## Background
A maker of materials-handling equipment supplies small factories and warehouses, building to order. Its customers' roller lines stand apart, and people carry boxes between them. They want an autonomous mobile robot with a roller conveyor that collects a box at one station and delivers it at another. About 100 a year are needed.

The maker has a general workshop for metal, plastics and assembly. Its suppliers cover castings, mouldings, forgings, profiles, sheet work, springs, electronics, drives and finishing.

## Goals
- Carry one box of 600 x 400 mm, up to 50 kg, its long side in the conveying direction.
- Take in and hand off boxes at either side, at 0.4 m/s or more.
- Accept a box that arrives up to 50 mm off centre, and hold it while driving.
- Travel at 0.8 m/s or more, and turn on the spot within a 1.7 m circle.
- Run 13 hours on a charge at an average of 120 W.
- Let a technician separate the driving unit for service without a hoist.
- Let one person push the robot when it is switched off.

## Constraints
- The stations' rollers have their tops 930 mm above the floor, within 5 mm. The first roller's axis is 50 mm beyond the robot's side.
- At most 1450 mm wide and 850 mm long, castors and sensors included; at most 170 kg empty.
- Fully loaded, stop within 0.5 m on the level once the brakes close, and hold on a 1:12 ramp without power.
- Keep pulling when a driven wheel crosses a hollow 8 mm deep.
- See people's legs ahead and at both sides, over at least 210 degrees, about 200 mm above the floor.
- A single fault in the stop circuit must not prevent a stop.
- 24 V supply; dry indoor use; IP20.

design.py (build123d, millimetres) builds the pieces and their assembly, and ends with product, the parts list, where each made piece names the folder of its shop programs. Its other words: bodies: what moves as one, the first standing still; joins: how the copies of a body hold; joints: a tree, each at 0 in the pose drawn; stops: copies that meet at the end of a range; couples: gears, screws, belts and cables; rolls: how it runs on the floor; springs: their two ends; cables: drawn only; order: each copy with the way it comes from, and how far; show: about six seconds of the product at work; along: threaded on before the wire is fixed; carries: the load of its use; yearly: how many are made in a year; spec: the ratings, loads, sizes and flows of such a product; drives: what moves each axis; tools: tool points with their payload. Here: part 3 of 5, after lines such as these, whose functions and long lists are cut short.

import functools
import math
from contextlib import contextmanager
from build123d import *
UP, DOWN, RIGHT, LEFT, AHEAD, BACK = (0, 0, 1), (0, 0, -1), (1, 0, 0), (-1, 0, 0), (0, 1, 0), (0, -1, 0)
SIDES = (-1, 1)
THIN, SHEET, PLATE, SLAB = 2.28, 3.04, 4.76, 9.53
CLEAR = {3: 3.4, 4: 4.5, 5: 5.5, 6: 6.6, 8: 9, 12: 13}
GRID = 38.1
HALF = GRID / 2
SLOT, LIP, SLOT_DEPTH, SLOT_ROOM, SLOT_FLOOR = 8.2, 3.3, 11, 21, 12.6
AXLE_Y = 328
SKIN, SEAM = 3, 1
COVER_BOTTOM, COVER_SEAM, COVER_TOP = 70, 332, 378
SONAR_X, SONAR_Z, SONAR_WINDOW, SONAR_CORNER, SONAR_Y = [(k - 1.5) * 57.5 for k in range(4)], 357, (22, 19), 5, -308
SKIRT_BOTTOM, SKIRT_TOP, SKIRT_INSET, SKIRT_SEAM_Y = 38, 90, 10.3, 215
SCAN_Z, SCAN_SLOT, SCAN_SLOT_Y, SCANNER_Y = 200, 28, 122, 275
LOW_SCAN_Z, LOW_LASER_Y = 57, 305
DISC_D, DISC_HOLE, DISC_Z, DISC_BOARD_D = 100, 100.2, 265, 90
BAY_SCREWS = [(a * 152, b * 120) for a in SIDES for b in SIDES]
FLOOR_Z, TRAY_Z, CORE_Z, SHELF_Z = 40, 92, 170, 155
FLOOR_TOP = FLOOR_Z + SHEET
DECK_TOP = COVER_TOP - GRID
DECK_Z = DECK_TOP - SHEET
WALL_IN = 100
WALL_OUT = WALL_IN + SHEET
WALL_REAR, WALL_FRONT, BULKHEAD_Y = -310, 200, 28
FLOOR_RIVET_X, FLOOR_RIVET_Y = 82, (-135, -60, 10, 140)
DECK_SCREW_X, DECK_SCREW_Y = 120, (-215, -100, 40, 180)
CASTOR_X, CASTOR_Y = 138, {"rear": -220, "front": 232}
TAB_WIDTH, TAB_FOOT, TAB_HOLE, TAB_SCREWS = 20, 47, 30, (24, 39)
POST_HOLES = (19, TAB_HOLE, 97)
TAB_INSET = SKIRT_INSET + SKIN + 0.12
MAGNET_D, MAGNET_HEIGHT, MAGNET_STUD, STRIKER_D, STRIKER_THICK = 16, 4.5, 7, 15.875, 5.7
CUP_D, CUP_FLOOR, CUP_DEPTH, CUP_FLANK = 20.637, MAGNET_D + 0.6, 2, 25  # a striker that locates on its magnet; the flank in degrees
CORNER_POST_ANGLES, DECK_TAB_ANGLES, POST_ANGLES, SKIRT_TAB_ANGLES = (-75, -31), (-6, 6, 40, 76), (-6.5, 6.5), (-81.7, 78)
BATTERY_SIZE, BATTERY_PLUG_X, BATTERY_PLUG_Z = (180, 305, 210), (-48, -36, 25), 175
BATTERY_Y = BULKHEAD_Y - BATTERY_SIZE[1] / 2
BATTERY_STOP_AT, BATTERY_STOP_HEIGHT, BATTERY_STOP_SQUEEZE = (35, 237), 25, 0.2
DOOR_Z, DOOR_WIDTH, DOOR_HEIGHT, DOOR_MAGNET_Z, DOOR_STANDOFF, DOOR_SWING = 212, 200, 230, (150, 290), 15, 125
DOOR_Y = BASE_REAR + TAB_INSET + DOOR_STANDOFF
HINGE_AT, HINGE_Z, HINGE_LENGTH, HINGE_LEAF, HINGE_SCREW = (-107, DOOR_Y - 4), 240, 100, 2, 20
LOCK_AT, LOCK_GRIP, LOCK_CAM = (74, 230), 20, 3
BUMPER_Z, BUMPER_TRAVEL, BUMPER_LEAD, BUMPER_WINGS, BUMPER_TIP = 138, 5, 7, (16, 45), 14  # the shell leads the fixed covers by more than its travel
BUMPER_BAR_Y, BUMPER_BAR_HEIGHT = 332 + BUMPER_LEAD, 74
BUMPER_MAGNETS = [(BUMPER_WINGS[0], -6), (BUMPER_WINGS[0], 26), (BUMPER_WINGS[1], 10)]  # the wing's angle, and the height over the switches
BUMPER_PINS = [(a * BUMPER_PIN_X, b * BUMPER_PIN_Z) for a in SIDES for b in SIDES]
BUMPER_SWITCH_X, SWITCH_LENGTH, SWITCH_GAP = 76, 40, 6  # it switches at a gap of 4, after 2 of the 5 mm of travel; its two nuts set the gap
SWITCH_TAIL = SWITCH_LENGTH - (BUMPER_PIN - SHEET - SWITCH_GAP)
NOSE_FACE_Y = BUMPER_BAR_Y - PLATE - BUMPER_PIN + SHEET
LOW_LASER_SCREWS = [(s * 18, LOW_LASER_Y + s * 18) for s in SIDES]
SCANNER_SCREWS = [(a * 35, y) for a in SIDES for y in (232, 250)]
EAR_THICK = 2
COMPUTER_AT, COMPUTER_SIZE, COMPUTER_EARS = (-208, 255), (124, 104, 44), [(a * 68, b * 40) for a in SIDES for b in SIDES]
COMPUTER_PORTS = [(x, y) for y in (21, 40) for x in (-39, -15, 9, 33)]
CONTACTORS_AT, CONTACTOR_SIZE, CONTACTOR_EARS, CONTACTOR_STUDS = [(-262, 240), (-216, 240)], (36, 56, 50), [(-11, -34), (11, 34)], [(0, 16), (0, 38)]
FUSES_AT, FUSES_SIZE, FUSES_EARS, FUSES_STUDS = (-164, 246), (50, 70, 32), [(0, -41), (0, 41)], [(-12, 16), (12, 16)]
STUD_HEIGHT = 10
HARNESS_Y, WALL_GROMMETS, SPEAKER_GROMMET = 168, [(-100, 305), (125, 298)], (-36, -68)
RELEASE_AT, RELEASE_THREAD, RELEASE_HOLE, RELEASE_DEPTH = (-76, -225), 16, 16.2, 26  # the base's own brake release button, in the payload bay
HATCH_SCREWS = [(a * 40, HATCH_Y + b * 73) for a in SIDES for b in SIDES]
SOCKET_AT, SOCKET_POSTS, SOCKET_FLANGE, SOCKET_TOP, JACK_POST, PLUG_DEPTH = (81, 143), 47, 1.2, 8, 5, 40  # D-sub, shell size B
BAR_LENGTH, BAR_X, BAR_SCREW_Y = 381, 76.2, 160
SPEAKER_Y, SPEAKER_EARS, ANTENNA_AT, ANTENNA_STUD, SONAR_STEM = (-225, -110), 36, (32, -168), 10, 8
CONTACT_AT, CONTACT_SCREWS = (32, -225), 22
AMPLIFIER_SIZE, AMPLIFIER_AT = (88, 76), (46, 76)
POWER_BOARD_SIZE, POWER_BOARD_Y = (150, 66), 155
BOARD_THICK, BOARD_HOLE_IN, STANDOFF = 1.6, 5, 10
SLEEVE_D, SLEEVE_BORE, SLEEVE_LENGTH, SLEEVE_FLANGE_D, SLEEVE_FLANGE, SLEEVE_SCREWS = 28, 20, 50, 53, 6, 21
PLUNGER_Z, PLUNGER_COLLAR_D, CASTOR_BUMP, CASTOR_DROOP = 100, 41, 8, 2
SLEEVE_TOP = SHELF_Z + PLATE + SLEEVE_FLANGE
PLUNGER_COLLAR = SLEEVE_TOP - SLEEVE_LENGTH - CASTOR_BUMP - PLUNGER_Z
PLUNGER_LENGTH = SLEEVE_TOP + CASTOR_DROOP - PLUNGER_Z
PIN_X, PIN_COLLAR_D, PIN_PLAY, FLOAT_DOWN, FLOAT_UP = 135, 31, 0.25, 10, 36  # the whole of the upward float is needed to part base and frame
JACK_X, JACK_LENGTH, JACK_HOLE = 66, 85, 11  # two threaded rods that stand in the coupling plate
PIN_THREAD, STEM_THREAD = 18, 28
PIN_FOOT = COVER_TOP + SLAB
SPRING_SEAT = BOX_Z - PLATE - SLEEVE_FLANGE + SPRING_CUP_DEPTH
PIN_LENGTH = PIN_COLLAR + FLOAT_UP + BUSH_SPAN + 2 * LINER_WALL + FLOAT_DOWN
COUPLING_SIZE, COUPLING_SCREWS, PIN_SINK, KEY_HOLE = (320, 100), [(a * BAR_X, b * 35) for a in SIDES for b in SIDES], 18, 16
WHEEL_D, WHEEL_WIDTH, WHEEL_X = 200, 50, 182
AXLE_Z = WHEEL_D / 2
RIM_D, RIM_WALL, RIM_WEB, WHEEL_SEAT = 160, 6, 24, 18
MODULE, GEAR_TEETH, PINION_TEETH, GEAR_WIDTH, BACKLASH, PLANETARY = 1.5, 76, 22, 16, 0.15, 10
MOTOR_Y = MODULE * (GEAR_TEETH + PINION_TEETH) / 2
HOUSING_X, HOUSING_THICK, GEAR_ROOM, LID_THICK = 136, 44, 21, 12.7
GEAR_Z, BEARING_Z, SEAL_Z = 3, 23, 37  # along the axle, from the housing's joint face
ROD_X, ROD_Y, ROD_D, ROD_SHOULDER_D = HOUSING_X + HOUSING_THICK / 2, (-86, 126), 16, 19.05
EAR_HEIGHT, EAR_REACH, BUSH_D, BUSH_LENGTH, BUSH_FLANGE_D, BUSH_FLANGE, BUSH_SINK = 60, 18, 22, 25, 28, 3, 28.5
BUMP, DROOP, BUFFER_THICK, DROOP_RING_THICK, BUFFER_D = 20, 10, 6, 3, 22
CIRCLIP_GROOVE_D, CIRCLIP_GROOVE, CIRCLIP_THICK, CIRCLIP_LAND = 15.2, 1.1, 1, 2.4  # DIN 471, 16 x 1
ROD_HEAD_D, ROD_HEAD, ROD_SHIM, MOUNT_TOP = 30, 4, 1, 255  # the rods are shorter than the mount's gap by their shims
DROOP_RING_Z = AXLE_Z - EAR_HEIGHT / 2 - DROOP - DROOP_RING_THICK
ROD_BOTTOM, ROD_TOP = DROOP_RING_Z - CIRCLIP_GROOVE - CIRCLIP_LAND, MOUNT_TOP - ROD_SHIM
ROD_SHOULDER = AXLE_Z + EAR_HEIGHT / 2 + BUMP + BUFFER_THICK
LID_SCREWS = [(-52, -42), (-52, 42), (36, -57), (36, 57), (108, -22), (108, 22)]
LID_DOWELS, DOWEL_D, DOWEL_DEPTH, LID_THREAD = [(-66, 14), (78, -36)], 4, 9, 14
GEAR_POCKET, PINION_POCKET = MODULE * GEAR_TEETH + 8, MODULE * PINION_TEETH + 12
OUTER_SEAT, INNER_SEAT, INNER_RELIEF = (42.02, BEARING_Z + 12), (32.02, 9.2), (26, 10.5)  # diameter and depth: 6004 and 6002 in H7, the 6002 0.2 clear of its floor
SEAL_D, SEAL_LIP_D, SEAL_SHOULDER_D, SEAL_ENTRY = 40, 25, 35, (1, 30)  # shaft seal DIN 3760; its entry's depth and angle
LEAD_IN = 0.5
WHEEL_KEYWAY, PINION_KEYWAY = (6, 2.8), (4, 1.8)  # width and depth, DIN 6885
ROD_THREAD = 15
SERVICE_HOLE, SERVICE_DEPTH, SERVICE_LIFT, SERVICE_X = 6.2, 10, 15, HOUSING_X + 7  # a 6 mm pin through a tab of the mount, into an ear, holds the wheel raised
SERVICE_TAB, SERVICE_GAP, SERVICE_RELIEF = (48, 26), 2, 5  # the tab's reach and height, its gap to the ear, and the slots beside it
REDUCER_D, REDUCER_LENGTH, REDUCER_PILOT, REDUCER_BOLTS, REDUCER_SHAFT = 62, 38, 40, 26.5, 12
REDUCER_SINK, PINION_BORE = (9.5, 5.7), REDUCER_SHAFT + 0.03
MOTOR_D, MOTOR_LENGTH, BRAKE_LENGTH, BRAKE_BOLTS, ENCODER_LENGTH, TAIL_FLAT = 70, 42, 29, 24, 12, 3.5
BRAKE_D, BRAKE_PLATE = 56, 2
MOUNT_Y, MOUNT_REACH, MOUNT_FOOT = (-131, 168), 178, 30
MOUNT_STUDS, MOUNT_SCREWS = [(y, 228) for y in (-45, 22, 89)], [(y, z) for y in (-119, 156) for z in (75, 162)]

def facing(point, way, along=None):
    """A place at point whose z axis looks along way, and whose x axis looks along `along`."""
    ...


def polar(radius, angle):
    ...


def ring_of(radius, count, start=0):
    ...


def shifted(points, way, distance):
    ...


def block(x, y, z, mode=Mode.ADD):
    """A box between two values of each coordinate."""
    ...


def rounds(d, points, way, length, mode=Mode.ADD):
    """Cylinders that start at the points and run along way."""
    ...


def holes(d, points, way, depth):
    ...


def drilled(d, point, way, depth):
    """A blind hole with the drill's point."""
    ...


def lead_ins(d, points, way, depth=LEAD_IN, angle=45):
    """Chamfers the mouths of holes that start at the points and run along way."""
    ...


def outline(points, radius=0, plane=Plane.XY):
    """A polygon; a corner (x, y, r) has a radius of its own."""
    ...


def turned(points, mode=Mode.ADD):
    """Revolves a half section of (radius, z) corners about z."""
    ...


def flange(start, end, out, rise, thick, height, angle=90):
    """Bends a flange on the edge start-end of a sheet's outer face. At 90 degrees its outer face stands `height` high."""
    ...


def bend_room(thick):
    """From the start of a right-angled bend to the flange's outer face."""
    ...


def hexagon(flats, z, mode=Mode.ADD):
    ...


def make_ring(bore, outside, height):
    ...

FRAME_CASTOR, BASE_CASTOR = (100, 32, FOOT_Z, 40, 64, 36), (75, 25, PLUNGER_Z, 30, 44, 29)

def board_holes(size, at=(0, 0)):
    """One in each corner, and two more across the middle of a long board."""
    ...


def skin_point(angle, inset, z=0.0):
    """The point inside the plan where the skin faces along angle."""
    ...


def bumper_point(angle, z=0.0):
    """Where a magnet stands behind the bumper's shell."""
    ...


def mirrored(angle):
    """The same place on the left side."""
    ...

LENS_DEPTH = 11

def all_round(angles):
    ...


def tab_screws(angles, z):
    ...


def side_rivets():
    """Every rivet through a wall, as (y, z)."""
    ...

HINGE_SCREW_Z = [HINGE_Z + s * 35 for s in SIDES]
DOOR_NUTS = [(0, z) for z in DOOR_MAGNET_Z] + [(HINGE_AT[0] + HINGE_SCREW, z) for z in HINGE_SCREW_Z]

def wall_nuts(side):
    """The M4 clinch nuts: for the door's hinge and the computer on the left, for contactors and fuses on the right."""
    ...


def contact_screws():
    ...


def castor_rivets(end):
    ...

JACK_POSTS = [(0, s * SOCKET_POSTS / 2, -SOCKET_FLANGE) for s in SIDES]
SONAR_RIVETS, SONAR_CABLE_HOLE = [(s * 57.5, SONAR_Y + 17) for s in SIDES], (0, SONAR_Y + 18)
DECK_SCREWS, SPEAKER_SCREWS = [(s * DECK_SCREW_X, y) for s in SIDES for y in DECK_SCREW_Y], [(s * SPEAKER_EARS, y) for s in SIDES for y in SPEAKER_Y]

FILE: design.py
def make_bumper_switch():
    with BuildPart() as switch:
        rounds(8, [(0, 0, -SWITCH_TAIL)], UP, SWITCH_LENGTH)
        hexagon(13, (0, 4))
    return switch.part


def make_battery():
    width, length, height = BATTERY_SIZE
    with BuildPart() as battery:
        with BuildSketch():
            RectangleRounded(width, length, 10)
        extrude(amount=height)
        block((-55, 55), (-length / 2, 22 - length / 2), (90, 120), Mode.SUBTRACT)  # grip
        block((BATTERY_PLUG_X[0] - 12, BATTERY_PLUG_X[1] + 12), (-length / 2, -16 - length / 2), (BATTERY_PLUG_Z - 10, BATTERY_PLUG_Z + 8))  # power socket
        rounds(16, [(BATTERY_PLUG_X[2], -length / 2, BATTERY_PLUG_Z)], BACK, 16)  # data socket
    return battery.part


def make_scanner():
    """It hangs from z = 0 with its optics downward."""
    with BuildPart() as scanner:
        with BuildSketch():
            RectangleRounded(102, 105, 12)
        extrude(amount=SCAN_Z + 20 - DECK_Z)
        holes(5, [(x, y - SCANNER_Y) for x, y in SCANNER_SCREWS], DOWN, 10)
    return scanner.part


def make_scanner_window():
    with BuildPart() as window:
        turned([(0, 20), (47, 20), (38, -16, 3), (0, -16)])
    return window.part


def make_low_laser():
    with BuildPart() as laser:
        with BuildSketch():
            RectangleRounded(50, 50, 5)
        extrude(amount=LOW_SCAN_Z + 9 - TRAY_Z)
        turned([(0, LOW_SCAN_Z + 9 - TRAY_Z), (21, LOW_SCAN_Z + 9 - TRAY_Z), (18, LOW_SCAN_Z - 9 - TRAY_Z), (0, LOW_SCAN_Z - 9 - TRAY_Z)])
        holes(4, [(x, y - LOW_LASER_Y) for x, y in LOW_LASER_SCREWS], DOWN, 8)
    return laser.part


def wall_device(size, ears):
    """A case on z = 0, y up, with a mounting plate that reaches to its ears."""
    x, y = [max(half / 2, *[abs(ear[k]) + 5 for ear in ears]) for k, half in enumerate(size[:2])]
    block((-x, x), (-y, y), (0, EAR_THICK))
    block((-size[0] / 2, size[0] / 2), (-size[1] / 2, size[1] / 2), (0, size[2]))
    holes(CLEAR[4] + 0.3, ears, UP, EAR_THICK)


def make_computer():
    _, height, depth = COMPUTER_SIZE
    with BuildPart() as computer:
        wall_device(COMPUTER_SIZE, COMPUTER_EARS)
        for at in range(-56, 57, 14):
            block((at - 1.5, at + 1.5), (-height / 2, 8), (depth, depth + 10))  # cooling fins
        for x, y in COMPUTER_PORTS:
            block((x - 8, x + 8), (y - 6, y + 6), (depth - 6, depth), Mode.SUBTRACT)  # sockets
    return computer.part


def make_power_device(size, ears, studs):
    """A contactor or the fuse block, with two M5 studs on top."""
    with BuildPart() as device:
        wall_device(size, ears)
        rounds(5, [(x, size[1] / 2, z) for x, z in studs], AHEAD, STUD_HEIGHT)
    return device.part


def make_speaker():
    with BuildPart() as speaker:
        with BuildSketch():
            SlotOverall(2 * SPEAKER_EARS + 12, 14)
        extrude(amount=2)
        turned([(0, 0), (28, 0), (28, 26, 2), (24, 26), (8, 19), (0, 21)])
        holes(CLEAR[4], [(s * SPEAKER_EARS, 0) for s in SIDES], UP, 2)
    return speaker.part


def make_antenna():
    with BuildPart() as antenna:
        turned([(0, -ANTENNA_STUD), (3, -ANTENNA_STUD), (3, 0), (7, 0), (7, 8), (4.5, 12), (4, 44, 3), (0, 44)])
    return antenna.part


def make_contact_holder():
    with BuildPart() as holder:
        block((-14, 14), (-30, 30), (-8, 0))
        holes(4, [(0, s * CONTACT_SCREWS) for s in SIDES], DOWN, 7)
    return holder.part


def make_contact_plate():
    with BuildPart() as plate:
        block((-11, 11), (-28, 28), (-10, -8))
    return plate.part


def make_board(size):
    with BuildPart() as board:
        with BuildSketch():
            RectangleRounded(*size, 3)
        extrude(amount=BOARD_THICK)
        holes(3.2, board_holes(size), UP, BOARD_THICK)
    return board.part


def make_light_board():
    with BuildPart() as board:
        rounds(DISC_BOARD_D, [(0, 0, 0)], UP, BOARD_THICK)
    return board.part

# ============================================================ Drive module
# Housing, lid and shafts: the axle is z, the joint face is z = 0, and the motor lies toward +x.

EAR_ENDS = (ROD_Y[0] - EAR_REACH, ROD_Y[1] + EAR_REACH)
SERVICE_MOUTHS = [(y, 0, SERVICE_X - HOUSING_X) for y in EAR_ENDS]


def make_drive_mount(side):
    """A tab beside each ear of the housing takes the service pin."""
    room, wall, (rear, front) = bend_room(PLATE), side * WALL_OUT, MOUNT_Y
    low, high, pin_z = ROD_BOTTOM - PLATE + room, MOUNT_TOP + PLATE - room, AXLE_Z + SERVICE_LIFT
    feet = [(y - MOUNT_FOOT / 2, y + MOUNT_FOOT / 2) for y in ROD_Y]
    roots = [y + s * (SERVICE_GAP + PLATE - room) for s, y in zip(SIDES, EAR_ENDS)]
    tab = [pin_z + s * SERVICE_TAB[1] / 2 for s in SIDES]
    under, over = tab[0] - SERVICE_RELIEF, tab[1] + SERVICE_RELIEF
    notch = lambda edge, root: [(edge, under, 3), (root, under), (root, over), (edge, over, 3)]
    plate = outline([(rear, low + 5, 4), (feet[0][0], low + 5), (feet[0][0], low), (feet[0][1], low), (feet[0][1], 205, 15), (feet[1][0], 205, 15), (feet[1][0], low),
                     (feet[1][1], low), (feet[1][1], low + 5), (front, low + 5, 4), *notch(front, roots[1]), (front, high), (rear, high), *notch(rear, roots[0])[::-1]], plane=Plane.YZ.offset(wall))
    with BuildPart() as mount:
        extrude(plate, PLATE, dir=(side, 0, 0))
        flange((wall, rear, high), (wall, front, high), UP, (side, 0, 0), PLATE, MOUNT_REACH - WALL_OUT)
        for a, b in feet:
            flange((wall, a, low), (wall, b, low), DOWN, (side, 0, 0), PLATE, MOUNT_REACH - WALL_OUT)
        for s, root in zip(SIDES, roots):
            flange((wall, root, tab[0]), (wall, root, tab[1]), (0, s, 0), (side, 0, 0), PLATE, SERVICE_TAB[0])
            holes(CLEAR[6], [(side * SERVICE_X, root, pin_z)], (0, s, 0), room)
        holes(CLEAR[6] + 0.4, [(wall, y, z) for y, z in MOUNT_STUDS + MOUNT_SCREWS], (side, 0, 0), PLATE)
        holes(CLEAR[8], [(side * ROD_X, y, z) for y in ROD_Y for z in (ROD_BOTTOM - PLATE, MOUNT_TOP)], UP, PLATE)
    return mount.part


def housing_outline(ears):
    """Round the gear and the pinion, with or without the two ears for the rods."""
    (rear, front), ear = EAR_ENDS, EAR_HEIGHT / 2
    body = [(-63, 46, 9), (-30, 67, 30), (42, 67, 16), (66, 46, 20), (98, 40, 12)]
    upper = [(rear, ear, 5), (-63, ear, 7), *body, (106, ear, 7), (front, ear, 5)] if ears else [(-74, 22, 10), *body, (117, 26, 10)]
    return outline(upper + [(x, -y, r) for x, y, r in upper[::-1]])


def gear_room():
    with BuildSketch() as room:
        Circle(GEAR_POCKET / 2)
        with Locations((MOTOR_Y, 0)):
            Circle(PINION_POCKET / 2)
    return room.face()


def ear_mouths(side):
    return [(y, side * EAR_HEIGHT / 2, HOUSING_THICK / 2) for y in ROD_Y]


def make_gear_housing():
    with BuildPart() as housing:
        extrude(housing_outline(True), HOUSING_THICK, dir=UP)
        extrude(gear_room(), GEAR_ROOM, dir=UP, mode=Mode.SUBTRACT)
        holes(OUTER_SEAT[0], [(0, 0, 0)], UP, OUTER_SEAT[1])
        lead_ins(OUTER_SEAT[0], [(0, 0, GEAR_ROOM)], UP)
        holes(SEAL_SHOULDER_D, [(0, 0, 0)], UP, HOUSING_THICK)
        holes(SEAL_D, [(0, 0, SEAL_Z)], UP, HOUSING_THICK - SEAL_Z)
        lead_ins(SEAL_D, [(0, 0, HOUSING_THICK)], DOWN, *SEAL_ENTRY)
        holes(BUSH_D, ear_mouths(-1), AHEAD, EAR_HEIGHT)
        for s in SIDES:
            holes(BUSH_SINK, ear_mouths(s), (0, -s, 0), BUSH_FLANGE)
            lead_ins(BUSH_D, shifted(ear_mouths(s), (0, -s, 0), BUSH_FLANGE), (0, -s, 0))
        holes(5, LID_SCREWS, UP, LID_THREAD)
        holes(DOWEL_D - 0.02, LID_DOWELS, UP, DOWEL_DEPTH)
        lead_ins(DOWEL_D - 0.02, LID_DOWELS, UP)
        for s, mouth in zip(SIDES, SERVICE_MOUTHS):
            drilled(SERVICE_HOLE, mouth, (-s, 0, 0), SERVICE_DEPTH)
    return housing.part


def make_slide_bush():
    """Its flange's face lies on z = 0, flush with the ear."""
    bore, r = ROD_D / 2 + 0.01, BUSH_D / 2 + 0.02
    with BuildPart() as bush:
        turned([(bore + LEAD_IN, 0), (BUSH_FLANGE_D / 2, 0), (BUSH_FLANGE_D / 2, BUSH_FLANGE), (r, BUSH_FLANGE), (r, BUSH_LENGTH - LEAD_IN), (r - LEAD_IN, BUSH_LENGTH),
                (bore + LEAD_IN, BUSH_LENGTH), (bore, BUSH_LENGTH - LEAD_IN), (bore, LEAD_IN)])
    return bush.part


def reducer_bolts():
    return ring_of(REDUCER_BOLTS, 4, 45)


def make_gear_lid():
    with BuildPart() as lid:
        extrude(housing_outline(False), LID_THICK, dir=DOWN)
        for d, depth in (INNER_SEAT, INNER_RELIEF):
            holes(d, [(0, 0, 0)], DOWN, depth)
        holes(REDUCER_PILOT, [(MOTOR_Y, 0, 0)], DOWN, LID_THICK)
        bolts = [p + Vector(MOTOR_Y, 0) for p in reducer_bolts()]
        holes(CLEAR[5], LID_SCREWS + bolts, DOWN, LID_THICK)
        holes(REDUCER_SINK[0], bolts, DOWN, REDUCER_SINK[1])
        holes(DOWEL_D + 0.02, LID_DOWELS, DOWN, LID_THICK)
        lead_ins(INNER_SEAT[0], [(0, 0, 0)], DOWN)
        lead_ins(DOWEL_D + 0.02, LID_DOWELS, DOWN)
        lead_ins(REDUCER_PILOT, [(MOTOR_Y, 0, -LID_THICK)], UP)
    return lid.part


WHEEL_Z = WHEEL_X - HOUSING_X
AXLE_KEYS = [(GEAR_Z + GEAR_WIDTH / 2, 14), (WHEEL_Z + RIM_WEB / 2, 20)]  # middle and length
KEY_FLOOR = WHEEL_SEAT / 2 - 3.5  # DIN 6885, 6 x 6
AXLE_END = WHEEL_Z + RIM_WEB - 0.5
SPACER_Z, SPACER_LENGTH, SPACER_TAPER = OUTER_SEAT[1], WHEEL_Z - OUTER_SEAT[1], 2
# Diameter, and where it starts; bearing seats k6. The last step lies inside the 6004, so that the spacer bears on its ring alone
AXLE_STEPS = [(15.01, -9), (WHEEL_SEAT - 0.04, 0), (25, GEAR_Z + GEAR_WIDTH), (20.01, BEARING_Z), (WHEEL_SEAT - 0.04, SPACER_Z - LEAD_IN)]


def make_wheel_axle():
    ends = [z for _, z in AXLE_STEPS[1:]] + [AXLE_END]
    with BuildPart() as axle:
        turned([(0, AXLE_STEPS[0][1]), *[(d / 2, z) for (d, start), end in zip(AXLE_STEPS, ends) for z in (start, end)], (0, AXLE_END)])
        entries = [AXLE_STEPS[0], AXLE_STEPS[1], (AXLE_STEPS[3][0], AXLE_STEPS[4][1]), (AXLE_STEPS[4][0], AXLE_END)]
        chamfer([e for e in axle.edges().filter_by(GeomType.CIRCLE) if any(abs(2 * e.radius - d) + abs(e.arc_center.Z - z) < 0.01 for d, z in entries)], LEAD_IN)
        holes(8, [(0, 0, AXLE_END)], DOWN, PIN_THREAD)
        for z, length in AXLE_KEYS:
            with BuildSketch(Plane.YZ.offset(KEY_FLOOR)):
                with Locations((0, z)):
                    SlotOverall(length, 6, rotation=90)
            extrude(amount=4, mode=Mode.SUBTRACT)
    return axle.part


def make_wheel_spacer():
    """The end screw clamps the hub against it, and it against the 6004 and the axle's collar. The seal runs on it; a taper at each end opens the lip."""
    bore, r = WHEEL_SEAT / 2, SEAL_LIP_D / 2
    end = [(r, SPACER_TAPER), (r - SPACER_TAPER * math.tan(math.radians(15)), 0), (bore, 0)]
    with BuildPart() as spacer:
        turned(end + [(x, SPACER_LENGTH - z) for x, z in end[::-1]])
    return spacer.part


def gear_outline(teeth):
    """Involute teeth of 20 degrees; one stands on +x."""
    pitch = MODULE * teeth / 2
    base, root, tip = pitch * math.cos(math.radians(20)), pitch - 1.25 * MODULE, pitch + MODULE
    involute = lambda r: math.tan(a := math.acos(min(base / r, 1))) - a
    half = lambda r: math.degrees((math.pi * MODULE / 4 - BACKLASH / 2) / pitch + involute(pitch) - involute(r))
    start, edges = max(base, root), []
    flank = [start, (start + tip) / 2, tip]
    for k in range(teeth):
        at, step = 360 * k / teeth, 360 / teeth
        for s in SIDES:
            edges.append(Edge.make_three_point_arc(*[polar(r, at + s * half(r)) for r in flank]))
            if root < start:
                edges.append(Edge.make_line(polar(root, at + s * half(start)), polar(start, at + s * half(start))))
        edges.append(Edge.make_line(polar(tip, at - half(tip)), polar(tip, at + half(tip))))
        edges.append(Edge.make_line(polar(root, at + half(start)), polar(root, at + step - half(start))))
    return Face(Wire(edges))


def keyway_section(d, width, depth):
    return outline([(0, -width / 2), (d / 2 + depth, -width / 2, 0.5), (d / 2 + depth, width / 2, 0.5), (0, width / 2)])


def keyed_bore(d, width, depth, length):
    holes(d, [(0, 0, 0)], UP, length)
    turned([(0, 0), (d / 2 + 0.5, 0), (d / 2, 0.5), (0, 0.5)], Mode.SUBTRACT)  # lead-in
    extrude(keyway_section(d, width, depth), length, dir=UP, mode=Mode.SUBTRACT)


GEAR_HOLES, RIM_HOLES = (24, 33), (25, 48)  # diameter and circle radius of six lightening holes


def make_wheel_gear():
    with BuildPart() as gear:
        extrude(gear_outline(GEAR_TEETH), GEAR_WIDTH, dir=UP)
        keyed_bore(WHEEL_SEAT, *WHEEL_KEYWAY, GEAR_WIDTH)
        holes(GEAR_HOLES[0], ring_of(GEAR_HOLES[1], 6, 30), UP, GEAR_WIDTH)
    return gear.part


def make_pinion():
    with BuildPart() as pinion:
        extrude(gear_outline(PINION_TEETH), GEAR_WIDTH, dir=UP)
        keyed_bore(PINION_BORE, *PINION_KEYWAY, GEAR_WIDTH)
    return pinion.part


def make_wheel_rim():
    r = RIM_D / 2
    with BuildPart() as rim:
        turned([(0, 0), (r - 1, 0), (r, 1), (r, WHEEL_WIDTH - 1), (r - 1, WHEEL_WIDTH), (r - RIM_WALL, WHEEL_WIDTH), (r - RIM_WALL, RIM_WEB), (0, RIM_WEB)])
        keyed_bore(WHEEL_SEAT, *WHEEL_KEYWAY, RIM_WEB)
        holes(RIM_HOLES[0], ring_of(RIM_HOLES[1], 6, 30), UP, RIM_WEB)
    return rim.part


def make_drive_tyre():
    inner, outer = RIM_D / 2 + 0.05, WHEEL_D / 2
    with BuildPart() as tyre:
        turned([(inner, 0), (outer, 0, 9), (outer, WHEEL_WIDTH, 9), (inner, WHEEL_WIDTH)])
    return tyre.part


ROD_TRACK_D = ROD_D - 0.06


def make_guide_rod():
    """Its head seats the spring, and a circlip at its foot holds the housing on against it. The track between is unbroken, hardened and ground."""
    r, big, head, length, step = ROD_TRACK_D / 2, ROD_SHOULDER_D / 2, ROD_HEAD_D / 2, ROD_TOP - ROD_BOTTOM, ROD_SHOULDER - ROD_BOTTOM
    groove = [(r, CIRCLIP_LAND), (CIRCLIP_GROOVE_D / 2, CIRCLIP_LAND), (CIRCLIP_GROOVE_D / 2, CIRCLIP_LAND + CIRCLIP_GROOVE), (r, CIRCLIP_LAND + CIRCLIP_GROOVE)]
    with BuildPart() as rod:
        turned([(0, 0), (r - LEAD_IN, 0), (r, LEAD_IN), *groove, (r, step), (big, step), (big, length - ROD_HEAD), (head, length - ROD_HEAD), (head, length - 1), (head - 1, length), (0, length)])
        holes(8, [(0, 0, 0)], UP, ROD_THREAD)
        holes(8, [(0, 0, length)], DOWN, ROD_THREAD)
    return rod.part


def make_buffer_ring(thick):
    return make_ring(ROD_D - 0.5, BUFFER_D, thick)


def make_shaft_seal():
    r, lip = SEAL_D / 2, SEAL_LIP_D / 2
    with BuildPart() as seal:
        turned([(r, 0), (r, 7), (lip + 1, 7), (lip, 2.5), (lip, 1.5), (lip + 2.5, 1.5), (lip + 2.5, 5.5), (r - 1.5, 5.5), (r - 1.5, 0)])
    return seal.part


def make_reducer_case():
    """Its flange lies on z = 0, and the motor at -z."""
    r, pilot = REDUCER_D / 2, REDUCER_PILOT / 2 - 0.02
    with BuildPart() as case:
        turned([(6.1, 3), (pilot, 3), (pilot, 0), (r, 0), (r, -REDUCER_LENGTH), (4.1, -REDUCER_LENGTH), (4.1, -33), (22, -33), (22, -12), (6.1, -12)])
        holes(5, reducer_bolts(), DOWN, 11)
    return case.part


def make_reducer_output():
    end = LID_THICK + GEAR_Z + GEAR_WIDTH
    with BuildPart() as output:
        turned([(0, -24), (21, -24), (21, -12.3), (REDUCER_SHAFT / 2, -12.3), (REDUCER_SHAFT / 2, end), (0, end)])  # planet carrier and shaft
        block((0, REDUCER_SHAFT / 2 + 1.5), (-2, 2), (end - GEAR_WIDTH + 1, end - 1))  # key 4 x 4
    return output.part


def make_reducer_sun():
    with BuildPart() as sun:
        turned([(4, -32.7), (9, -32.7), (9, -24.5), (4, -24.5)])
    return sun.part


def make_motor_stator():
    """Its flange lies on z = 0."""
    r = MOTOR_D / 2
    with BuildPart() as stator:
        turned([(4.1, 0), (r, 0, 1), (r, -MOTOR_LENGTH, 1), (4.1, -MOTOR_LENGTH), (4.1, 7 - MOTOR_LENGTH), (21.5, 7 - MOTOR_LENGTH), (21.5, -7), (4.1, -7)])
        holes(3, [p + Vector(0, 0, -MOTOR_LENGTH) for p in ring_of(BRAKE_BOLTS, 3, 90)], UP, 8)
    return stator.part


def make_motor_rotor():
    tail = -MOTOR_LENGTH - BRAKE_LENGTH - 8
    with BuildPart() as rotor:
        turned([(0, 13), (4, 13), (4, -7.3), (21, -7.3), (21, 7.3 - MOTOR_LENGTH), (4, 7.3 - MOTOR_LENGTH), (4, tail), (0, tail)])
        block((TAIL_FLAT, 4), (-4, 4), (tail, -MOTOR_LENGTH), Mode.SUBTRACT)  # the flat that drives brake and encoder
    return rotor.part


def make_brake_plate():
    """The steel counter face, which lies on the motor."""
    with BuildPart() as plate:
        turned([(7.5, 0), (BRAKE_D / 2, 0), (BRAKE_D / 2, BRAKE_PLATE), (7.5, BRAKE_PLATE)])
        holes(3.2, ring_of(BRAKE_BOLTS, 3, 90), UP, BRAKE_PLATE)
    return plate.part


def make_brake_body():
    """Coil, armature and spacers; it bolts on through the plate."""
    face = BRAKE_PLATE + 5.15
    with BuildPart() as brake:
        turned([(7.5, face), (BRAKE_D / 2, face), (BRAKE_D / 2, BRAKE_LENGTH, 0.6), (7.5, BRAKE_LENGTH)])
        rounds(5.5, shifted(ring_of(BRAKE_BOLTS, 3, 90), UP, BRAKE_PLATE), UP, 6)
        holes(3.2, ring_of(BRAKE_BOLTS, 3, 90), UP, BRAKE_LENGTH)
    return brake.part


def make_brake_disc():
    with BuildPart() as disc:
        turned([(4.02, 0.1), (20, 0.1), (20, 5), (7, 5), (7, 10), (4.02, 10)])
        block((-5, -TAIL_FLAT - 0.02), (-3, 3), (0.1, 10))
    return disc.part


def make_encoder_case():
    with BuildPart() as case:
        turned([(4.5, 0), (18, 0), (18, ENCODER_LENGTH, 1.5), (0, ENCODER_LENGTH), (0, 10), (15, 10), (15, 2), (4.5, 2)])
    return case.part


def make_encoder_disc():
    with BuildPart() as disc:
        turned([(4.02, 3), (7, 3), (7, 6), (13, 6), (13, 7), (4.02, 7)])
        block((-5, -TAIL_FLAT - 0.02), (-3, 3), (3, 7))
    return disc.part


# ============================================================ Where each copy goes, and in what order

PLACES, BODIES, JOINS, JOINTS, STOPS, COUPLES, SPRINGS, ORDER, PROFILES, CABLES = {}, {"frame": []}, [], [], [], [], [], [], [], []
BENCH = [{"place": Location(), "body": "frame", "steps": ORDER}]
BASE = Pos(0, AXLE_Y, 0)


def world(point):
    return [round(v, 3) for v in (BENCH[-1]["place"] * Pos(Vector(point))).position]


def world_way(way):
    return [round(v, 4) for v in Vector(world(Vector(way).normalized() * 1000)) / 1000 - Vector(world((0, 0, 0))) / 1000]


@contextmanager
def working(place=Location(), body=None):
    """Inside, places count from this one, and copies belong to this body."""
    BENCH.append({**BENCH[-1], "place": BENCH[-1]["place"] * place, "body": body or BENCH[-1]["body"]})
    yield
    BENCH.pop()


@contextmanager
def subassembly(name, way, travel, body=None, **more):
    """What is fitted inside is built on the bench, and then comes in as one."""
    steps = []
    BENCH.append({**BENCH[-1], "steps": steps, "body": body or BENCH[-1]["body"]})
    yield
    BENCH.pop()
    BENCH[-1]["steps"].append({"group": name, "steps": steps})
    step(["@" + name], way, travel, **more)


def step(names, way, travel, **more):
    BENCH[-1]["steps"].append({"put": names, **({"from": world_way(way), "travel": travel} if way else {}), **more})
    return names


def copy_of(piece, place=Location(), body=None):
    PLACES.setdefault(piece, []).append(BENCH[-1]["place"] * place)
    name = f"{piece}-{len(PLACES[piece])}"
    BODIES.setdefault(body or BENCH[-1]["body"], []).append(name)
    return name


def fit(piece, place=Location(), way=None, travel=60, body=None):
    """One copy, which comes from that way."""
    return step([copy_of(piece, place, body)], way, travel)[0]


def fit_all(piece, points, way, travel=30, along=None, comes_from=None):
    """Fasteners, each along its own axis."""
    return step([copy_of(piece, facing(p, way, along)) for p in points], comes_from or way, travel)


def join(kind, host, *others):
    JOINS.extend([other, host, kind] for other in others)


def joint(name, kind, on, at, axis, **more):
    JOINTS.append({"name": name, "type": kind, "on": on, "moves": name, "at": world(at), "axis": world_way(axis), **more})


def stop(name, at, one, other):
    STOPS.append({"joint": name, "at": at, "between": [one, other]})


def spring_between(name, body, point, other_body, other_point):
    SPRINGS.append({"copy": name, "from": [body, world(point)], "to": [other_body, world(other_point)]})


def fit_profile(piece, place, length, way=None, travel=60):
    """A profile comes with its slot nuts, which were slid in from its end on the bench."""
    nuts = []
    with subassembly(f"{piece.lower()} {len(PLACES.get(piece, [])) + 1}", way, travel), working(place):
        name = fit(piece)
        step(nuts, UP, length + 30)
    PROFILES.append((PLACES[piece][-1].inverse(), HALF if piece in ("Mid post", "Load bar") else GRID, length, nuts))
    return name


def slot_nuts(d, points, way, along):
    """Nuts in the slots under points of a profile's face."""
    for point in shifted(points, way, -LIP):
        name = copy_of(f"Slot nut M{d}", facing(point, way, along))
        for to_profile, width, length, nuts in PROFILES:
            x, y, z = (to_profile * Pos(world(point))).position
            if abs(x) < width and abs(y) < HALF and 0 < z < length:
                nuts.append(name)


def clinch(host, d, points, way):
    """Self-clinching nuts on the face of a sheet that looks that way."""
    join("press", host, *fit_all(f"Clinch nut M{d}", points, way, 15))


def copies(piece, shape):
    return [place * shape for place in PLACES[piece]]


# ---- Base

def fit_castor(name, kind, head, place, on):
    """A swivel castor, screwed in from below; its wheel trails toward the place's +x."""
    wheel, _, height, trail, _, _ = FRAME_CASTOR if kind == "Frame" else BASE_CASTOR
    axle = (trail, 0, wheel / 2 - height)
    with working(place):
        parts = [copy_of(head, body=on), copy_of(f"{kind} castor fork", body=f"{name} swivel")]
        parts += [copy_of(f"{kind} castor {part}", facing(axle, AHEAD), f"{name} wheel") for part in ("centre", "tyre")]
        step(parts, DOWN, 70)
        joint(f"{name} swivel", "hinge", on, (0, 0, 0), UP)
        joint(f"{name} wheel", "hinge", f"{name} swivel", axle, AHEAD)
    return [f"{name} wheel", parts[-1]]


def fit_sprung_castor(name):
    """Bracket, sleeve, spring and plunger for a castor, on a wall that faces +x."""
    fit("Castor bracket", Pos(-CASTOR_X + WALL_OUT, 0, 0))
    sleeve = fit("Guide sleeve", Pos(0, 0, SLEEVE_TOP), UP)
    fit_all("Cap screw M5x12, thread lock", shifted(ring_of(SLEEVE_SCREWS, 3), UP, SLEEVE_TOP), UP)
    spring = fit("Castor spring", Pos(0, 0, PLUNGER_Z + PLUNGER_COLLAR), DOWN)
    with working(body=name):
        plunger = fit("Castor plunger", Pos(0, 0, PLUNGER_Z), DOWN, 80)
        washer = fit("Large washer M8", Pos(0, 0, PLUNGER_Z + PLUNGER_LENGTH), UP)
        fit_all("Button screw M8x16, thread lock", [(0, 0, PLUNGER_Z + PLUNGER_LENGTH + 2)], UP)
    joint(name, "slide", "base", (0, 0, SHELF_Z), UP, range=[-CASTOR_DROOP, CASTOR_BUMP], holds_by="load", after={"base": CASTOR_DROOP})
    stop(name, CASTOR_BUMP, plunger, sleeve)
    stop(name, -CASTOR_DROOP, washer, sleeve)
    spring_between(spring, "base", (0, 0, SHELF_Z), name, (0, 0, PLUNGER_Z + PLUNGER_COLLAR))


def fit_magnets(places):
    names = []
    for point, way in places:
        names += fit_all("Pot magnet", [point], way, 15)
    return names


def fit_cover(piece, way, magnets, places, extras=None):
    """A cover with a steel striker bonded inside it over each magnet: a cup wherever the way in lets its flank pass."""
    kind = lambda normal: "Striker cup" if Vector(normal).get_angle(Vector(way)) < CUP_FLANK else "Striker"
    with subassembly(piece.lower(), way, 60):
        panel = fit(piece)
        strikers = [fit(kind(normal), facing(Vector(point) + Vector(normal) * MAGNET_HEIGHT, normal), -Vector(normal), 15) for point, normal in places]
        join("glue", panel, *strikers)
        if extras:
            extras(panel)
    for magnet, striker in zip(magnets, strikers):
        join("magnet", magnet, striker)
    return strikers


def fit_tabs(piece, angles, z, way):
    """Cover brackets that stand on the floor or hang under the deck, with their screws from the far side."""
    for a in all_round(angles):
        fit(piece, facing(skin_point(a, TAB_INSET, z), way, polar(1, a)), polar(1, a), 80)
    fit_all("Button screw M4x8, nylon patch", shifted(tab_screws(angles, z), way, -SHEET), -Vector(way))


def fit_gearbox(side, name):
    """Housing, bearings, spur stage and gearmotor, in the housing's own coordinates."""
    carriage, wheel, pinion_body, rotor_body = f"{name} suspension", f"{name} wheel", f"{name} pinion", f"{name} rotor"
    housing, bushes = fit("Gear housing"), {}
    for s in SIDES:
        bushes[s * side] = [copy_of("Slide bush", facing(mouth, (0, -s, 0))) for mouth in ear_mouths(s)]
        join("press", housing, *step(bushes[s * side], (0, s, 0), 40))
    join("press", housing, *step([copy_of("Dowel pin", Pos(x, y, -8)) for x, y in LID_DOWELS], DOWN, 20))
    # Both bearings are pressed on the axle by their inner rings; their outer rings slip into their seats, with a light retaining compound
    with subassembly(f"{name} axle", DOWN, 90, wheel):
        axle = fit("Wheel axle")
        inner, outer = step([copy_of("Bearing 6004 inner ring", Pos(0, 0, BEARING_Z)), copy_of("Bearing 6004 outer ring", Pos(0, 0, BEARING_Z), carriage)], UP, 60)
        join("glue", housing, outer)
        # The keys and the seal are sold oversize, and are drawn at the size that they take in their seats
        join("press", axle, inner, fit("Gear key", facing((KEY_FLOOR, 0, AXLE_KEYS[0][0]), RIGHT, UP), RIGHT, 15))
        gear = fit("Wheel gear", Pos(0, 0, GEAR_Z), DOWN, 40)
        inner, outer = step([copy_of("Bearing 6002 inner ring", Pos(0, 0, -9)), copy_of("Bearing 6002 outer ring", Pos(0, 0, -9), carriage)], DOWN, 20)
        join("press", axle, inner)
        join("glue", axle, gear)  # retaining compound; the key carries the torque
    with subassembly(f"{name} gearmotor", DOWN, 40):
        join("glue", fit("Gear lid"), outer)  # the ring finds its own depth, and then can't creep
        with working(Pos(MOTOR_Y, 0, -LID_THICK)):
            mesh, motor = Rot(Z=180 / PINION_TEETH), Pos(0, 0, -REDUCER_LENGTH)
            unit = step([copy_of("Reducer case"), copy_of("Reducer output", mesh, pinion_body), copy_of("Reducer sun", body=rotor_body),
                         copy_of("Wheel motor stator", motor), copy_of("Wheel motor rotor", motor, rotor_body)], DOWN, 50)
            fit_all("Cap screw M5x16, thread lock", shifted(reducer_bolts(), UP, LID_THICK - REDUCER_SINK[1]), UP)
            pinion = fit("Pinion", Pos(0, 0, LID_THICK + GEAR_Z) * mesh, UP, 30, pinion_body)
            join("glue", unit[1], pinion)
            with working(facing((0, 0, -REDUCER_LENGTH - MOTOR_LENGTH), DOWN, LEFT)):
                brake, disc, _ = step([copy_of("Brake body"), copy_of("Brake disc", Pos(0, 0, BRAKE_PLATE), rotor_body), copy_of("Brake friction plate")], UP, 50)
                fit_all("Cap screw M3x35, thread lock", shifted(ring_of(BRAKE_BOLTS, 3, 90), UP, BRAKE_LENGTH), UP, 45)
                case, code_disc = step([copy_of("Encoder case", Pos(0, 0, BRAKE_LENGTH)), copy_of("Encoder disc", Pos(0, 0, BRAKE_LENGTH), rotor_body)], UP, 20)
            join("glue", brake, case)
            join("glue", unit[4], disc, code_disc)
            joint(pinion_body, "hinge", carriage, (0, 0, 0), UP)
            joint(rotor_body, "hinge", carriage, (0, 0, -REDUCER_LENGTH), UP)
    fit_all("Cap screw M5x25, thread lock", [(x, y, -LID_THICK) for x, y in LID_SCREWS], DOWN, 35)
    join("press", housing, fit("Shaft seal", Pos(0, 0, SEAL_Z), UP, 40))
    with working(body=wheel):
        join("glue", axle, fit("Wheel spacer", Pos(0, 0, SPACER_Z), UP, 45))  # it enters the way that the lip points; the compound seals its bore
        join("press", axle, fit("Wheel key", facing((KEY_FLOOR, 0, AXLE_KEYS[1][0]), RIGHT, UP), RIGHT, 15))
        with subassembly(wheel, UP, 40):
            rim = fit("Wheel rim", Pos(0, 0, WHEEL_Z))
            tyre = fit("Drive tyre", Pos(0, 0, WHEEL_Z), UP)
            join("glue", rim, tyre)
        fit("Large washer M8", Pos(0, 0, WHEEL_Z + RIM_WEB), UP)
        fit_all("Button screw M8x16, thread lock", [(0, 0, WHEEL_Z + RIM_WEB + 2)], UP)
    COUPLES.append({"follows": pinion_body, "drive": wheel, "ratio": side * GEAR_TEETH / PINION_TEETH, "between": [pinion, gear]})
    COUPLES.append({"follows": rotor_body, "drive": pinion_body, "ratio": PLANETARY, "between": [unit[2], unit[1]], "unit": True})
    DRIVES.append({"joint": wheel, "by": unit[3:], "rated": 19, "peak": 45, "speed": 516, "brake": True})
    WHEELS.append([wheel, tyre])
    return bushes[-1][-1], bushes[1][-1]


def fit_drive_module(side, name):
    out, carriage, ear_top = (side, 0, 0), f"{name} suspension", AXLE_Z + EAR_HEIGHT / 2
    joint(carriage, "slide", "base", (side * ROD_X, 0, AXLE_Z), UP, range=[-DROOP, BUMP], holds_by="load", after={"base": DROOP})
    joint(f"{name} wheel", "hinge", carriage, (side * (WHEEL_X + WHEEL_WIDTH / 2), 0, AXLE_Z), LEFT)
    # The plug goes in first, through the wall's opening; the leads reach while the module lies beside the chassis
    step([copy_of("Module plug", Pos(side * SOCKET_AT[0], SOCKET_AT[1], CORE_Z))], None, 0, path=[[0, 0, -15], [0, -70, 0], [side * 200, 0, 0]])
    with subassembly(f"{name} drive module", out, 260):
        fit(f"Drive mount {name}")
        with subassembly(f"{name} carriage", out, 200):
            with working(facing((side * HOUSING_X, 0, AXLE_Z), out, AHEAD), carriage):
                lower_bush, upper_bush = fit_gearbox(side, name)
            # Each rod is pushed home on a bench press and kept by its circlip, so that the carriage goes in and out with both springs captive
            for y in ROD_Y:
                with working(Pos(side * ROD_X, y, 0)):
                    spring = fit("Wheel spring", Pos(0, 0, ear_top), UP)
                    spring_between(spring, "base", (0, 0, ROD_TOP - ROD_HEAD), carriage, (0, 0, ear_top))
                    with subassembly(f"{name} rod {y}", UP, 220):
                        rod = fit("Guide rod", Pos(0, 0, ROD_BOTTOM))
                        upper = fit("Buffer ring", Pos(0, 0, ROD_SHOULDER - BUFFER_THICK), DOWN, 120)
                    lower = fit("Droop ring", Pos(0, 0, DROOP_RING_Z), DOWN, 15)
                    join("press", rod, upper, lower)
                    join("snap", rod, fit("Rod circlip", Pos(0, 0, ROD_BOTTOM + CIRCLIP_LAND), DOWN, 15))
            stop(carriage, BUMP, upper_bush, upper)
            stop(carriage, -DROOP, lower_bush, lower)
        fit_all("Button screw M8x16, thread lock", [(side * ROD_X, y, ROD_BOTTOM - PLATE) for y in ROD_Y], DOWN)
        fit_all("Rod shim", [(side * ROD_X, y, ROD_TOP) for y in ROD_Y], UP, 40, comes_from=out)
        fit_all("Button screw M8x16, thread lock", [(side * ROD_X, y, MOUNT_TOP + PLATE) for y in ROD_Y], UP)
    face = side * (WALL_OUT + PLATE)
    fit_all("Lock nut M6", [(face, y, z) for y, z in MOUNT_STUDS], out)
    fit_all("Washer M6", [(face, y, z) for y, z in MOUNT_SCREWS], out)
    fit_all("Cap screw M6x16, thread lock", [(face + side * 1.6, y, z) for y, z in MOUNT_SCREWS], out)


def fit_board(piece, size, at, z):
    """A board on standoffs that are screwed into the sheet whose top lies at z."""
    points = [(x, y, z) for x, y in board_holes(size, at)]
    fit_all("Board standoff", points, UP)
    fit(piece, Pos(*at, z + STANDOFF), UP, 30)
    fit_all("Button screw M3x6", shifted(points, UP, STANDOFF + BOARD_THICK), UP)


def fit_bumper():
    pins, switches = [(x, NOSE_FACE_Y, BUMPER_Z + z) for x, z in BUMPER_PINS], [(s * BUMPER_SWITCH_X, NOSE_FACE_Y, BUMPER_Z) for s in SIDES]
    nose, seat = fit("Nose plate", Pos(0, 0, TRAY_Z)), BUMPER_BAR_Y - PLATE
    fit_all("Bumper switch", switches, AHEAD)
    fit_all("Thin nut M8x1", shifted(switches, BACK, SHEET), BACK)
    fit("Low laser scanner", Pos(0, LOW_LASER_Y, TRAY_Z), DOWN)
    fit_all("Button screw M4x8, nylon patch", [(x, y, TRAY_Z + SHEET) for x, y in LOW_LASER_SCREWS], UP)
    fit("Grommet 16x3", Pos(0, LOW_LASER_Y - 45, TRAY_Z + SHEET), UP, 15)
    for spring, (x, y, z) in zip(fit_all("Bumper spring", pins, AHEAD), pins):
        spring_between(spring, "base", (x, y, z), "bumper", (x, seat, z))
    with working(body="bumper"):
        screws = fit_all("Shoulder screw", [(x, seat, z) for x, _, z in pins], BACK, 60)
        bar = fit("Bumper bar", Pos(0, 0, BUMPER_Z), AHEAD)
        fit_all("Nut M6, thread lock", [(x, BUMPER_BAR_Y, z) for x, _, z in pins], AHEAD)
    joint("bumper", "slide", "base", (0, NOSE_FACE_Y, BUMPER_Z), BACK, range=[0, BUMPER_TRAVEL])
    stop("bumper", 0, screws[0], nose)
    stop("bumper", BUMPER_TRAVEL, bar, "Chassis wall left-1")


def fit_chassis():
    fit("Chassis floor", Pos(0, 0, FLOOR_Z))
    for s in SIDES:
        with working(Pos(s * CONTACT_AT[0], CONTACT_AT[1], FLOOR_Z)):
            step([copy_of("Charging contact holder"), copy_of("Charging contact plate")], DOWN, 20)
    fit_all("Button screw M4x8, nylon patch", [(x, y, FLOOR_TOP) for x, y in contact_screws()], UP)
    for s, name in HANDS:
        with subassembly(f"{name} wall", UP, 30):
            wall = fit(f"Chassis wall {name}")
            join("press", wall, *step([copy_of("Clinch stud", facing((s * WALL_IN, y, z), (s, 0, 0))) for y, z in MOUNT_STUDS], (-s, 0, 0), 25))
            clinch(wall, 6, [(s * WALL_IN, y, z) for y, z in MOUNT_SCREWS], (-s, 0, 0))
            clinch(wall, 5, [(s * DECK_SCREW_X, y, DECK_Z - SHEET) for y in DECK_SCREW_Y], DOWN)
            clinch(wall, 4, [(s * WALL_IN, y, z) for y, z in wall_nuts(s)], (-s, 0, 0))
            fit_all("Grommet 40x3", [(s * WALL_OUT, y, z) for y, z in WALL_GROMMETS], (s, 0, 0))
    fit_all("Blind rivet 4.8x12", [(s * FLOOR_RIVET_X, y, FLOOR_Z) for s in SIDES for y in FLOOR_RIVET_Y], DOWN)
    fit("Battery tray", Pos(0, 0, TRAY_Z), BACK, 360)
    with subassembly("core", AHEAD, 320):
        fit("Core tray", Pos(0, 0, CORE_Z))
        for s in SIDES:
            with working(Pos(s * SOCKET_AT[0], SOCKET_AT[1], CORE_Z)):
                fit("Module socket", way=DOWN, travel=20)
                fit_all("Jack post", JACK_POSTS, DOWN, along=AHEAD)
            fit_board("Motor driver board", AMPLIFIER_SIZE, (s * AMPLIFIER_AT[0], AMPLIFIER_AT[1]), CORE_Z + SHEET)
        fit_board("Power board", POWER_BOARD_SIZE, (0, POWER_BOARD_Y), CORE_Z + SHEET)
    with subassembly("nose", AHEAD, 120):
        fit_bumper()
    step([copy_of("Bulkhead", Pos(0, BULKHEAD_Y, 0)), copy_of("Bulkhead", Pos(0, WALL_FRONT, 0) * Rot(Z=180))], UP, 220)
    for s, name in HANDS:
        out, at_castors = (s, 0, 0), castor_rivets("rear") + castor_rivets("front")
        fit_all("Blind rivet 4.8x12", [(s * WALL_OUT, y, z) for y, z in side_rivets() if (y, z) not in at_castors], out)
        for end, y in CASTOR_Y.items():
            castor = f"{end} {name} base castor"
            with working(facing((s * CASTOR_X, y, 0), UP, out)), subassembly(castor, RIGHT, 100):
                fit_sprung_castor(castor)
            fit_all("Blind rivet 4.8x16", [(s * (WALL_OUT + PLATE), *p) for p in castor_rivets(end)], out)
            WHEELS.append(fit_castor(castor, "Base", "Base castor head", facing((s * CASTOR_X, y, PLUNGER_Z), UP, BACK), castor))


def on_wall(side, at):
    return facing((side * WALL_OUT, *at), (side, 0, 0), (0, side, 0))

def fit_wall_devices():
    devices = [("Navigation computer", -1, COMPUTER_AT, COMPUTER_EARS), ("Drive fuse block", 1, FUSES_AT, FUSES_EARS)]
    for piece, side, at, ears in devices + [("Stop contactor", 1, at, CONTACTOR_EARS) for at in CONTACTORS_AT]:
        with working(on_wall(side, at)):
            fit(piece, way=UP)
            fit_all("Button screw M4x8, nylon patch", shifted(ears, UP, EAR_THICK), UP, 70)


def fit_deck():
    deck = fit("Deck", Pos(0, 0, DECK_Z))
    clinch(deck, 5, shifted(BAY_SCREWS, UP, DECK_Z), DOWN)
    clinch(deck, 4, shifted(SPEAKER_SCREWS + HATCH_SCREWS, UP, DECK_Z), DOWN)
    fit_tabs("Cover bracket", DECK_TAB_ANGLES, DECK_Z, DOWN)
    fit_tabs("Cover post", CORNER_POST_ANGLES, DECK_Z, DOWN)
    fit("Sonar bar", Pos(0, 0, DECK_TOP), UP)
    fit_all("Blind rivet 4.8x10", [(x, y, DECK_TOP + THIN) for x, y in SONAR_RIVETS], UP)
    fit("Grommet 10x5", Pos(*SONAR_CABLE_HOLE, DECK_TOP + THIN), UP, 15)
    fit_all("Sonar transducer", [(x, SONAR_Y, SONAR_Z) for x in SONAR_X], BACK)
    fit_all("Thin nut M8x0.75", [(x, SONAR_Y + THIN, SONAR_Z) for x in SONAR_X], AHEAD, 15)
    for s in SIDES:
        points = [(s * BAR_X, b * BAR_SCREW_Y, DECK_TOP) for b in SIDES]
        fit_profile("Load bar", facing((s * BAR_X, -BAR_LENGTH / 2, DECK_TOP + HALF), AHEAD, UP), BAR_LENGTH, UP, 30)
        slot_nuts(8, points, DOWN, AHEAD)
        fit_all("Button screw M8x12, thread lock", shifted(points, DOWN, SHEET), DOWN)
    step([copy_of("Safety scanner", Pos(0, SCANNER_Y, DECK_Z)), copy_of("Safety scanner window", Pos(0, SCANNER_Y, SCAN_Z))], DOWN, 30)
    fit_all("Button screw M5x10, nylon patch", [(x, y, DECK_TOP) for x, y in SCANNER_SCREWS], UP)
    fit_all("Speaker", [(0, y, DECK_TOP) for y in SPEAKER_Y], UP, along=RIGHT)
    fit_all("Button screw M4x8, nylon patch", shifted(SPEAKER_SCREWS, UP, DECK_TOP + 2), UP)
    fit_all("Antenna", [(s * ANTENNA_AT[0], ANTENNA_AT[1], DECK_TOP) for s in SIDES], UP)
    fit_all("Thin nut M6", [(s * ANTENNA_AT[0], ANTENNA_AT[1], DECK_Z) for s in SIDES], DOWN, 15)
    fit("Grommet 16x3", Pos(*SPEAKER_GROMMET, DECK_TOP), UP, 15)
    fit("Base release button", Pos(*RELEASE_AT, DECK_TOP), UP, 40)
    fit_all("Base release nut", [(*RELEASE_AT, DECK_Z)], DOWN, 40)


def fit_battery_door():
    # With the door shut, its rubber stops also hold the battery by friction
    join("rests", "Battery tray-1", fit("Battery", Pos(0, BATTERY_Y, TRAY_Z + SHEET), BACK, 380))
    hinge, lock = Pos(*HINGE_AT, HINGE_Z), (LOCK_AT[0], DOOR_Y, LOCK_AT[1])
    with subassembly("battery door", None, 0, "battery door", path=[[-10, 0, 0], [0, -60, 0]]):
        door = fit("Battery door", facing((0, DOOR_Y + SHEET, DOOR_Z), BACK, RIGHT))
        clinch(door, 4, [(x, DOOR_Y + SHEET, z) for x, z in DOOR_NUTS], AHEAD)
        for s, name in HANDS:  # two rubber stops, set by their nuts, press the battery against the bulkhead
            x, z = s * BATTERY_STOP_AT[0], BATTERY_STOP_AT[1]
            place = facing((x, BULKHEAD_Y - BATTERY_SIZE[1] + BATTERY_STOP_SQUEEZE - BATTERY_STOP_HEIGHT, z), BACK)
            with subassembly(f"{name} battery stop", AHEAD, 30):
                step([copy_of("Battery stop stud", place), copy_of("Battery stop pad", place)], None, 0)
                fit_all("Nut M8", [(x, DOOR_Y + SHEET, z)], AHEAD, comes_from=BACK)
            fit_all("Nut M8", [(x, DOOR_Y, z)], BACK)
        step([copy_of("Door hinge moving leaf", hinge), copy_of("Door hinge fixed leaf", hinge, "base")], BACK, 40)
        fit_all("Button screw M4x8, nylon patch", [(HINGE_AT[0] + HINGE_SCREW, DOOR_Y - HINGE_LEAF, z) for z in HINGE_SCREW_Z], BACK)
        fit_all("Door standoff", [(0, DOOR_Y, z) for z in DOOR_MAGNET_Z], BACK)
        places = [((0, DOOR_Y - DOOR_STANDOFF, z), BACK) for z in DOOR_MAGNET_Z]
        magnets = fit_magnets(places)
        with working(facing(lock, BACK, RIGHT)):
            step([copy_of("Door lock barrel"), copy_of("Door lock plug", body="door lock")], UP, 40)
            fit("Door lock nut", Pos(0, 0, -SHEET - 3), DOWN, 30)
            with working(Pos(0, 0, -LOCK_GRIP), "door lock"):
                fit("Door lock cam", way=DOWN, travel=20)
                fit_all("Button screw M4x8, nylon patch", [(0, 0, -LOCK_CAM)], DOWN)
    fit_all("Button screw M4x8, nylon patch", [(-WALL_OUT - HINGE_LEAF, HINGE_AT[1] + HINGE_SCREW, z) for z in HINGE_SCREW_Z], LEFT)
    # The skin covers the lock and comes off first; only then has the door its whole swing
    joint("battery door", "hinge", "base", (*HINGE_AT, HINGE_Z), DOWN, range=[0, DOOR_SWING], after={"door lock": 90}, holds_by="hand")
    joint("door lock", "hinge", "battery door", lock, BACK, range=[0, 90], holds_by=["Door lock plug-1", "Door lock barrel-1"])
    return magnets, places


def fit_light_disc(side, panel):
    with working(facing(skin_point(0 if side > 0 else 180, 0, DISC_Z), (side, 0, 0), AHEAD)):
        lens = fit("Light disc lens", way=UP, travel=20)
        # The lens is bonded all round; the board lies on three dots of silicone, and can be cut free
        join("glue", lens, panel, fit("Light disc board", Pos(0, 0, -LENS_DEPTH), DOWN, 15))


def fit_covers(door_magnets, door_places):
    at = lambda angle, z: (skin_point(angle, TAB_INSET, z), polar(1, angle))
    high, low = DECK_Z - TAB_HOLE, FLOOR_TOP + POST_HOLES[-1]
    fit_tabs("Cover bracket", SKIRT_TAB_ANGLES, FLOOR_TOP, UP)
    fit_tabs("Cover post", POST_ANGLES, FLOOR_TOP, UP)
    fit("Rear skirt", way=BACK)
    fit("Front skirt", way=AHEAD)
    for s in SIDES:
        fit("Side skirt", Rot(Z=90 - 90 * s), (s, 0, 0))
    for angles, height in ((SKIRT_TAB_ANGLES, TAB_HOLE), (POST_ANGLES, POST_HOLES[0])):
        for a in all_round(angles):
            fit_all("Skirt screw M4x8, nylon patch", [skin_point(a, SKIRT_INSET - 0.08, FLOOR_TOP + height)], polar(1, a))
    top = fit("Top cover", way=UP)
    fit_all("Button screw M5x10, nylon patch", [(x, y, DECK_TOP + SKIN) for x, y in BAY_SCREWS], UP)
    join("glue", top, fit("Sonar band", way=BACK))
    for s, name in HANDS:
        turn = lambda a: a if s > 0 else mirrored(a)
        places = [at(turn(a), DECK_Z - z) for a in CORNER_POST_ANGLES for z in POST_HOLES[1:]]
        fit_cover(f"Corner cover {name}", polar(1, turn(sum(CORNER_POST_ANGLES) / 2)), fit_magnets(places), places)
        places = [at(turn(a), high) for a in DECK_TAB_ANGLES[:2]] + [at(turn(a), low) for a in POST_ANGLES]
        fit_cover(f"Side cover {name}", (s, 0, 0), fit_magnets(places), places, functools.partial(fit_light_disc, s))
    places = [at(a, high) for a in all_round(DECK_TAB_ANGLES[2:])]
    fit_cover("Front cover", AHEAD, fit_magnets(places), places)
    with working(body="bumper"):
        places = [(bumper_point(90 - s * angle, BUMPER_Z + z), polar(1, 90 - s * angle)) for s in SIDES for angle, z in BUMPER_MAGNETS]
        fit_cover("Bumper shell", AHEAD, fit_magnets(places), places)
    with working(body="door skin"):
        strikers = fit_cover("Door skin", BACK, [], door_places)
    joint("door skin", "slide", "battery door", door_places[0][0], BACK, range=[0, 150], loose=True, holds_by=[door_magnets[0], strikers[0]])


def fit_base():
    fit_chassis()
    for s, name in HANDS:
        fit_drive_module(s, name)
    fit_wall_devices()
    with subassembly("deck", UP, 180):
        fit_deck()
    fit_all("Button screw M5x10, nylon patch", shifted(DECK_SCREWS, UP, DECK_TOP), UP)
    with subassembly("deck hatch", UP, 60):  # it goes on once the deck's leads and the harness are plugged in
        fit("Deck hatch", Pos(0, 0, DECK_TOP))
        fit("Harness gland", Pos(0, HARNESS_Y, DECK_TOP + SHEET), UP, 15)
        fit_all("Harness gland nut", [(0, HARNESS_Y, DECK_TOP)], DOWN, 15)
    fit_all("Button screw M4x10, nylon patch", shifted(HATCH_SCREWS, UP, DECK_TOP + SHEET), UP)
    fit_covers(*fit_battery_door())
    points = shifted(COUPLING_SCREWS, UP, COVER_TOP)
    slot_nuts(8, points, UP, AHEAD)
    with subassembly("coupling", UP, 30):
        fit("Coupling plate", Pos(0, 0, COVER_TOP))
        fit_all("Coupling pin", [(s * PIN_X, 0, PIN_FOOT) for s in SIDES], UP)
        fit_all("Countersunk screw M8x25, thread lock", [(s * PIN_X, 0, COVER_TOP) for s in SIDES], DOWN)
        fit_all("Jack rod, thread lock", [(s * JACK_X, 0, COVER_TOP + 0.5 + JACK_LENGTH) for s in SIDES], UP)
        fit_all("Nut M8", [(s * JACK_X, 0, PIN_FOOT) for s in SIDES], UP, JACK_LENGTH)
    fit_all("Cap screw M8x20, thread lock", shifted(points, UP, SLAB), UP)
    for s in SIDES:
        spring = fit("Coupling spring", Pos(s * PIN_X, 0, PIN_FOOT), UP, PIN_LENGTH + 10)
        spring_between(spring, "frame", (s * PIN_X, 0, SPRING_SEAT), "base", (s * PIN_X, 0, PIN_FOOT))
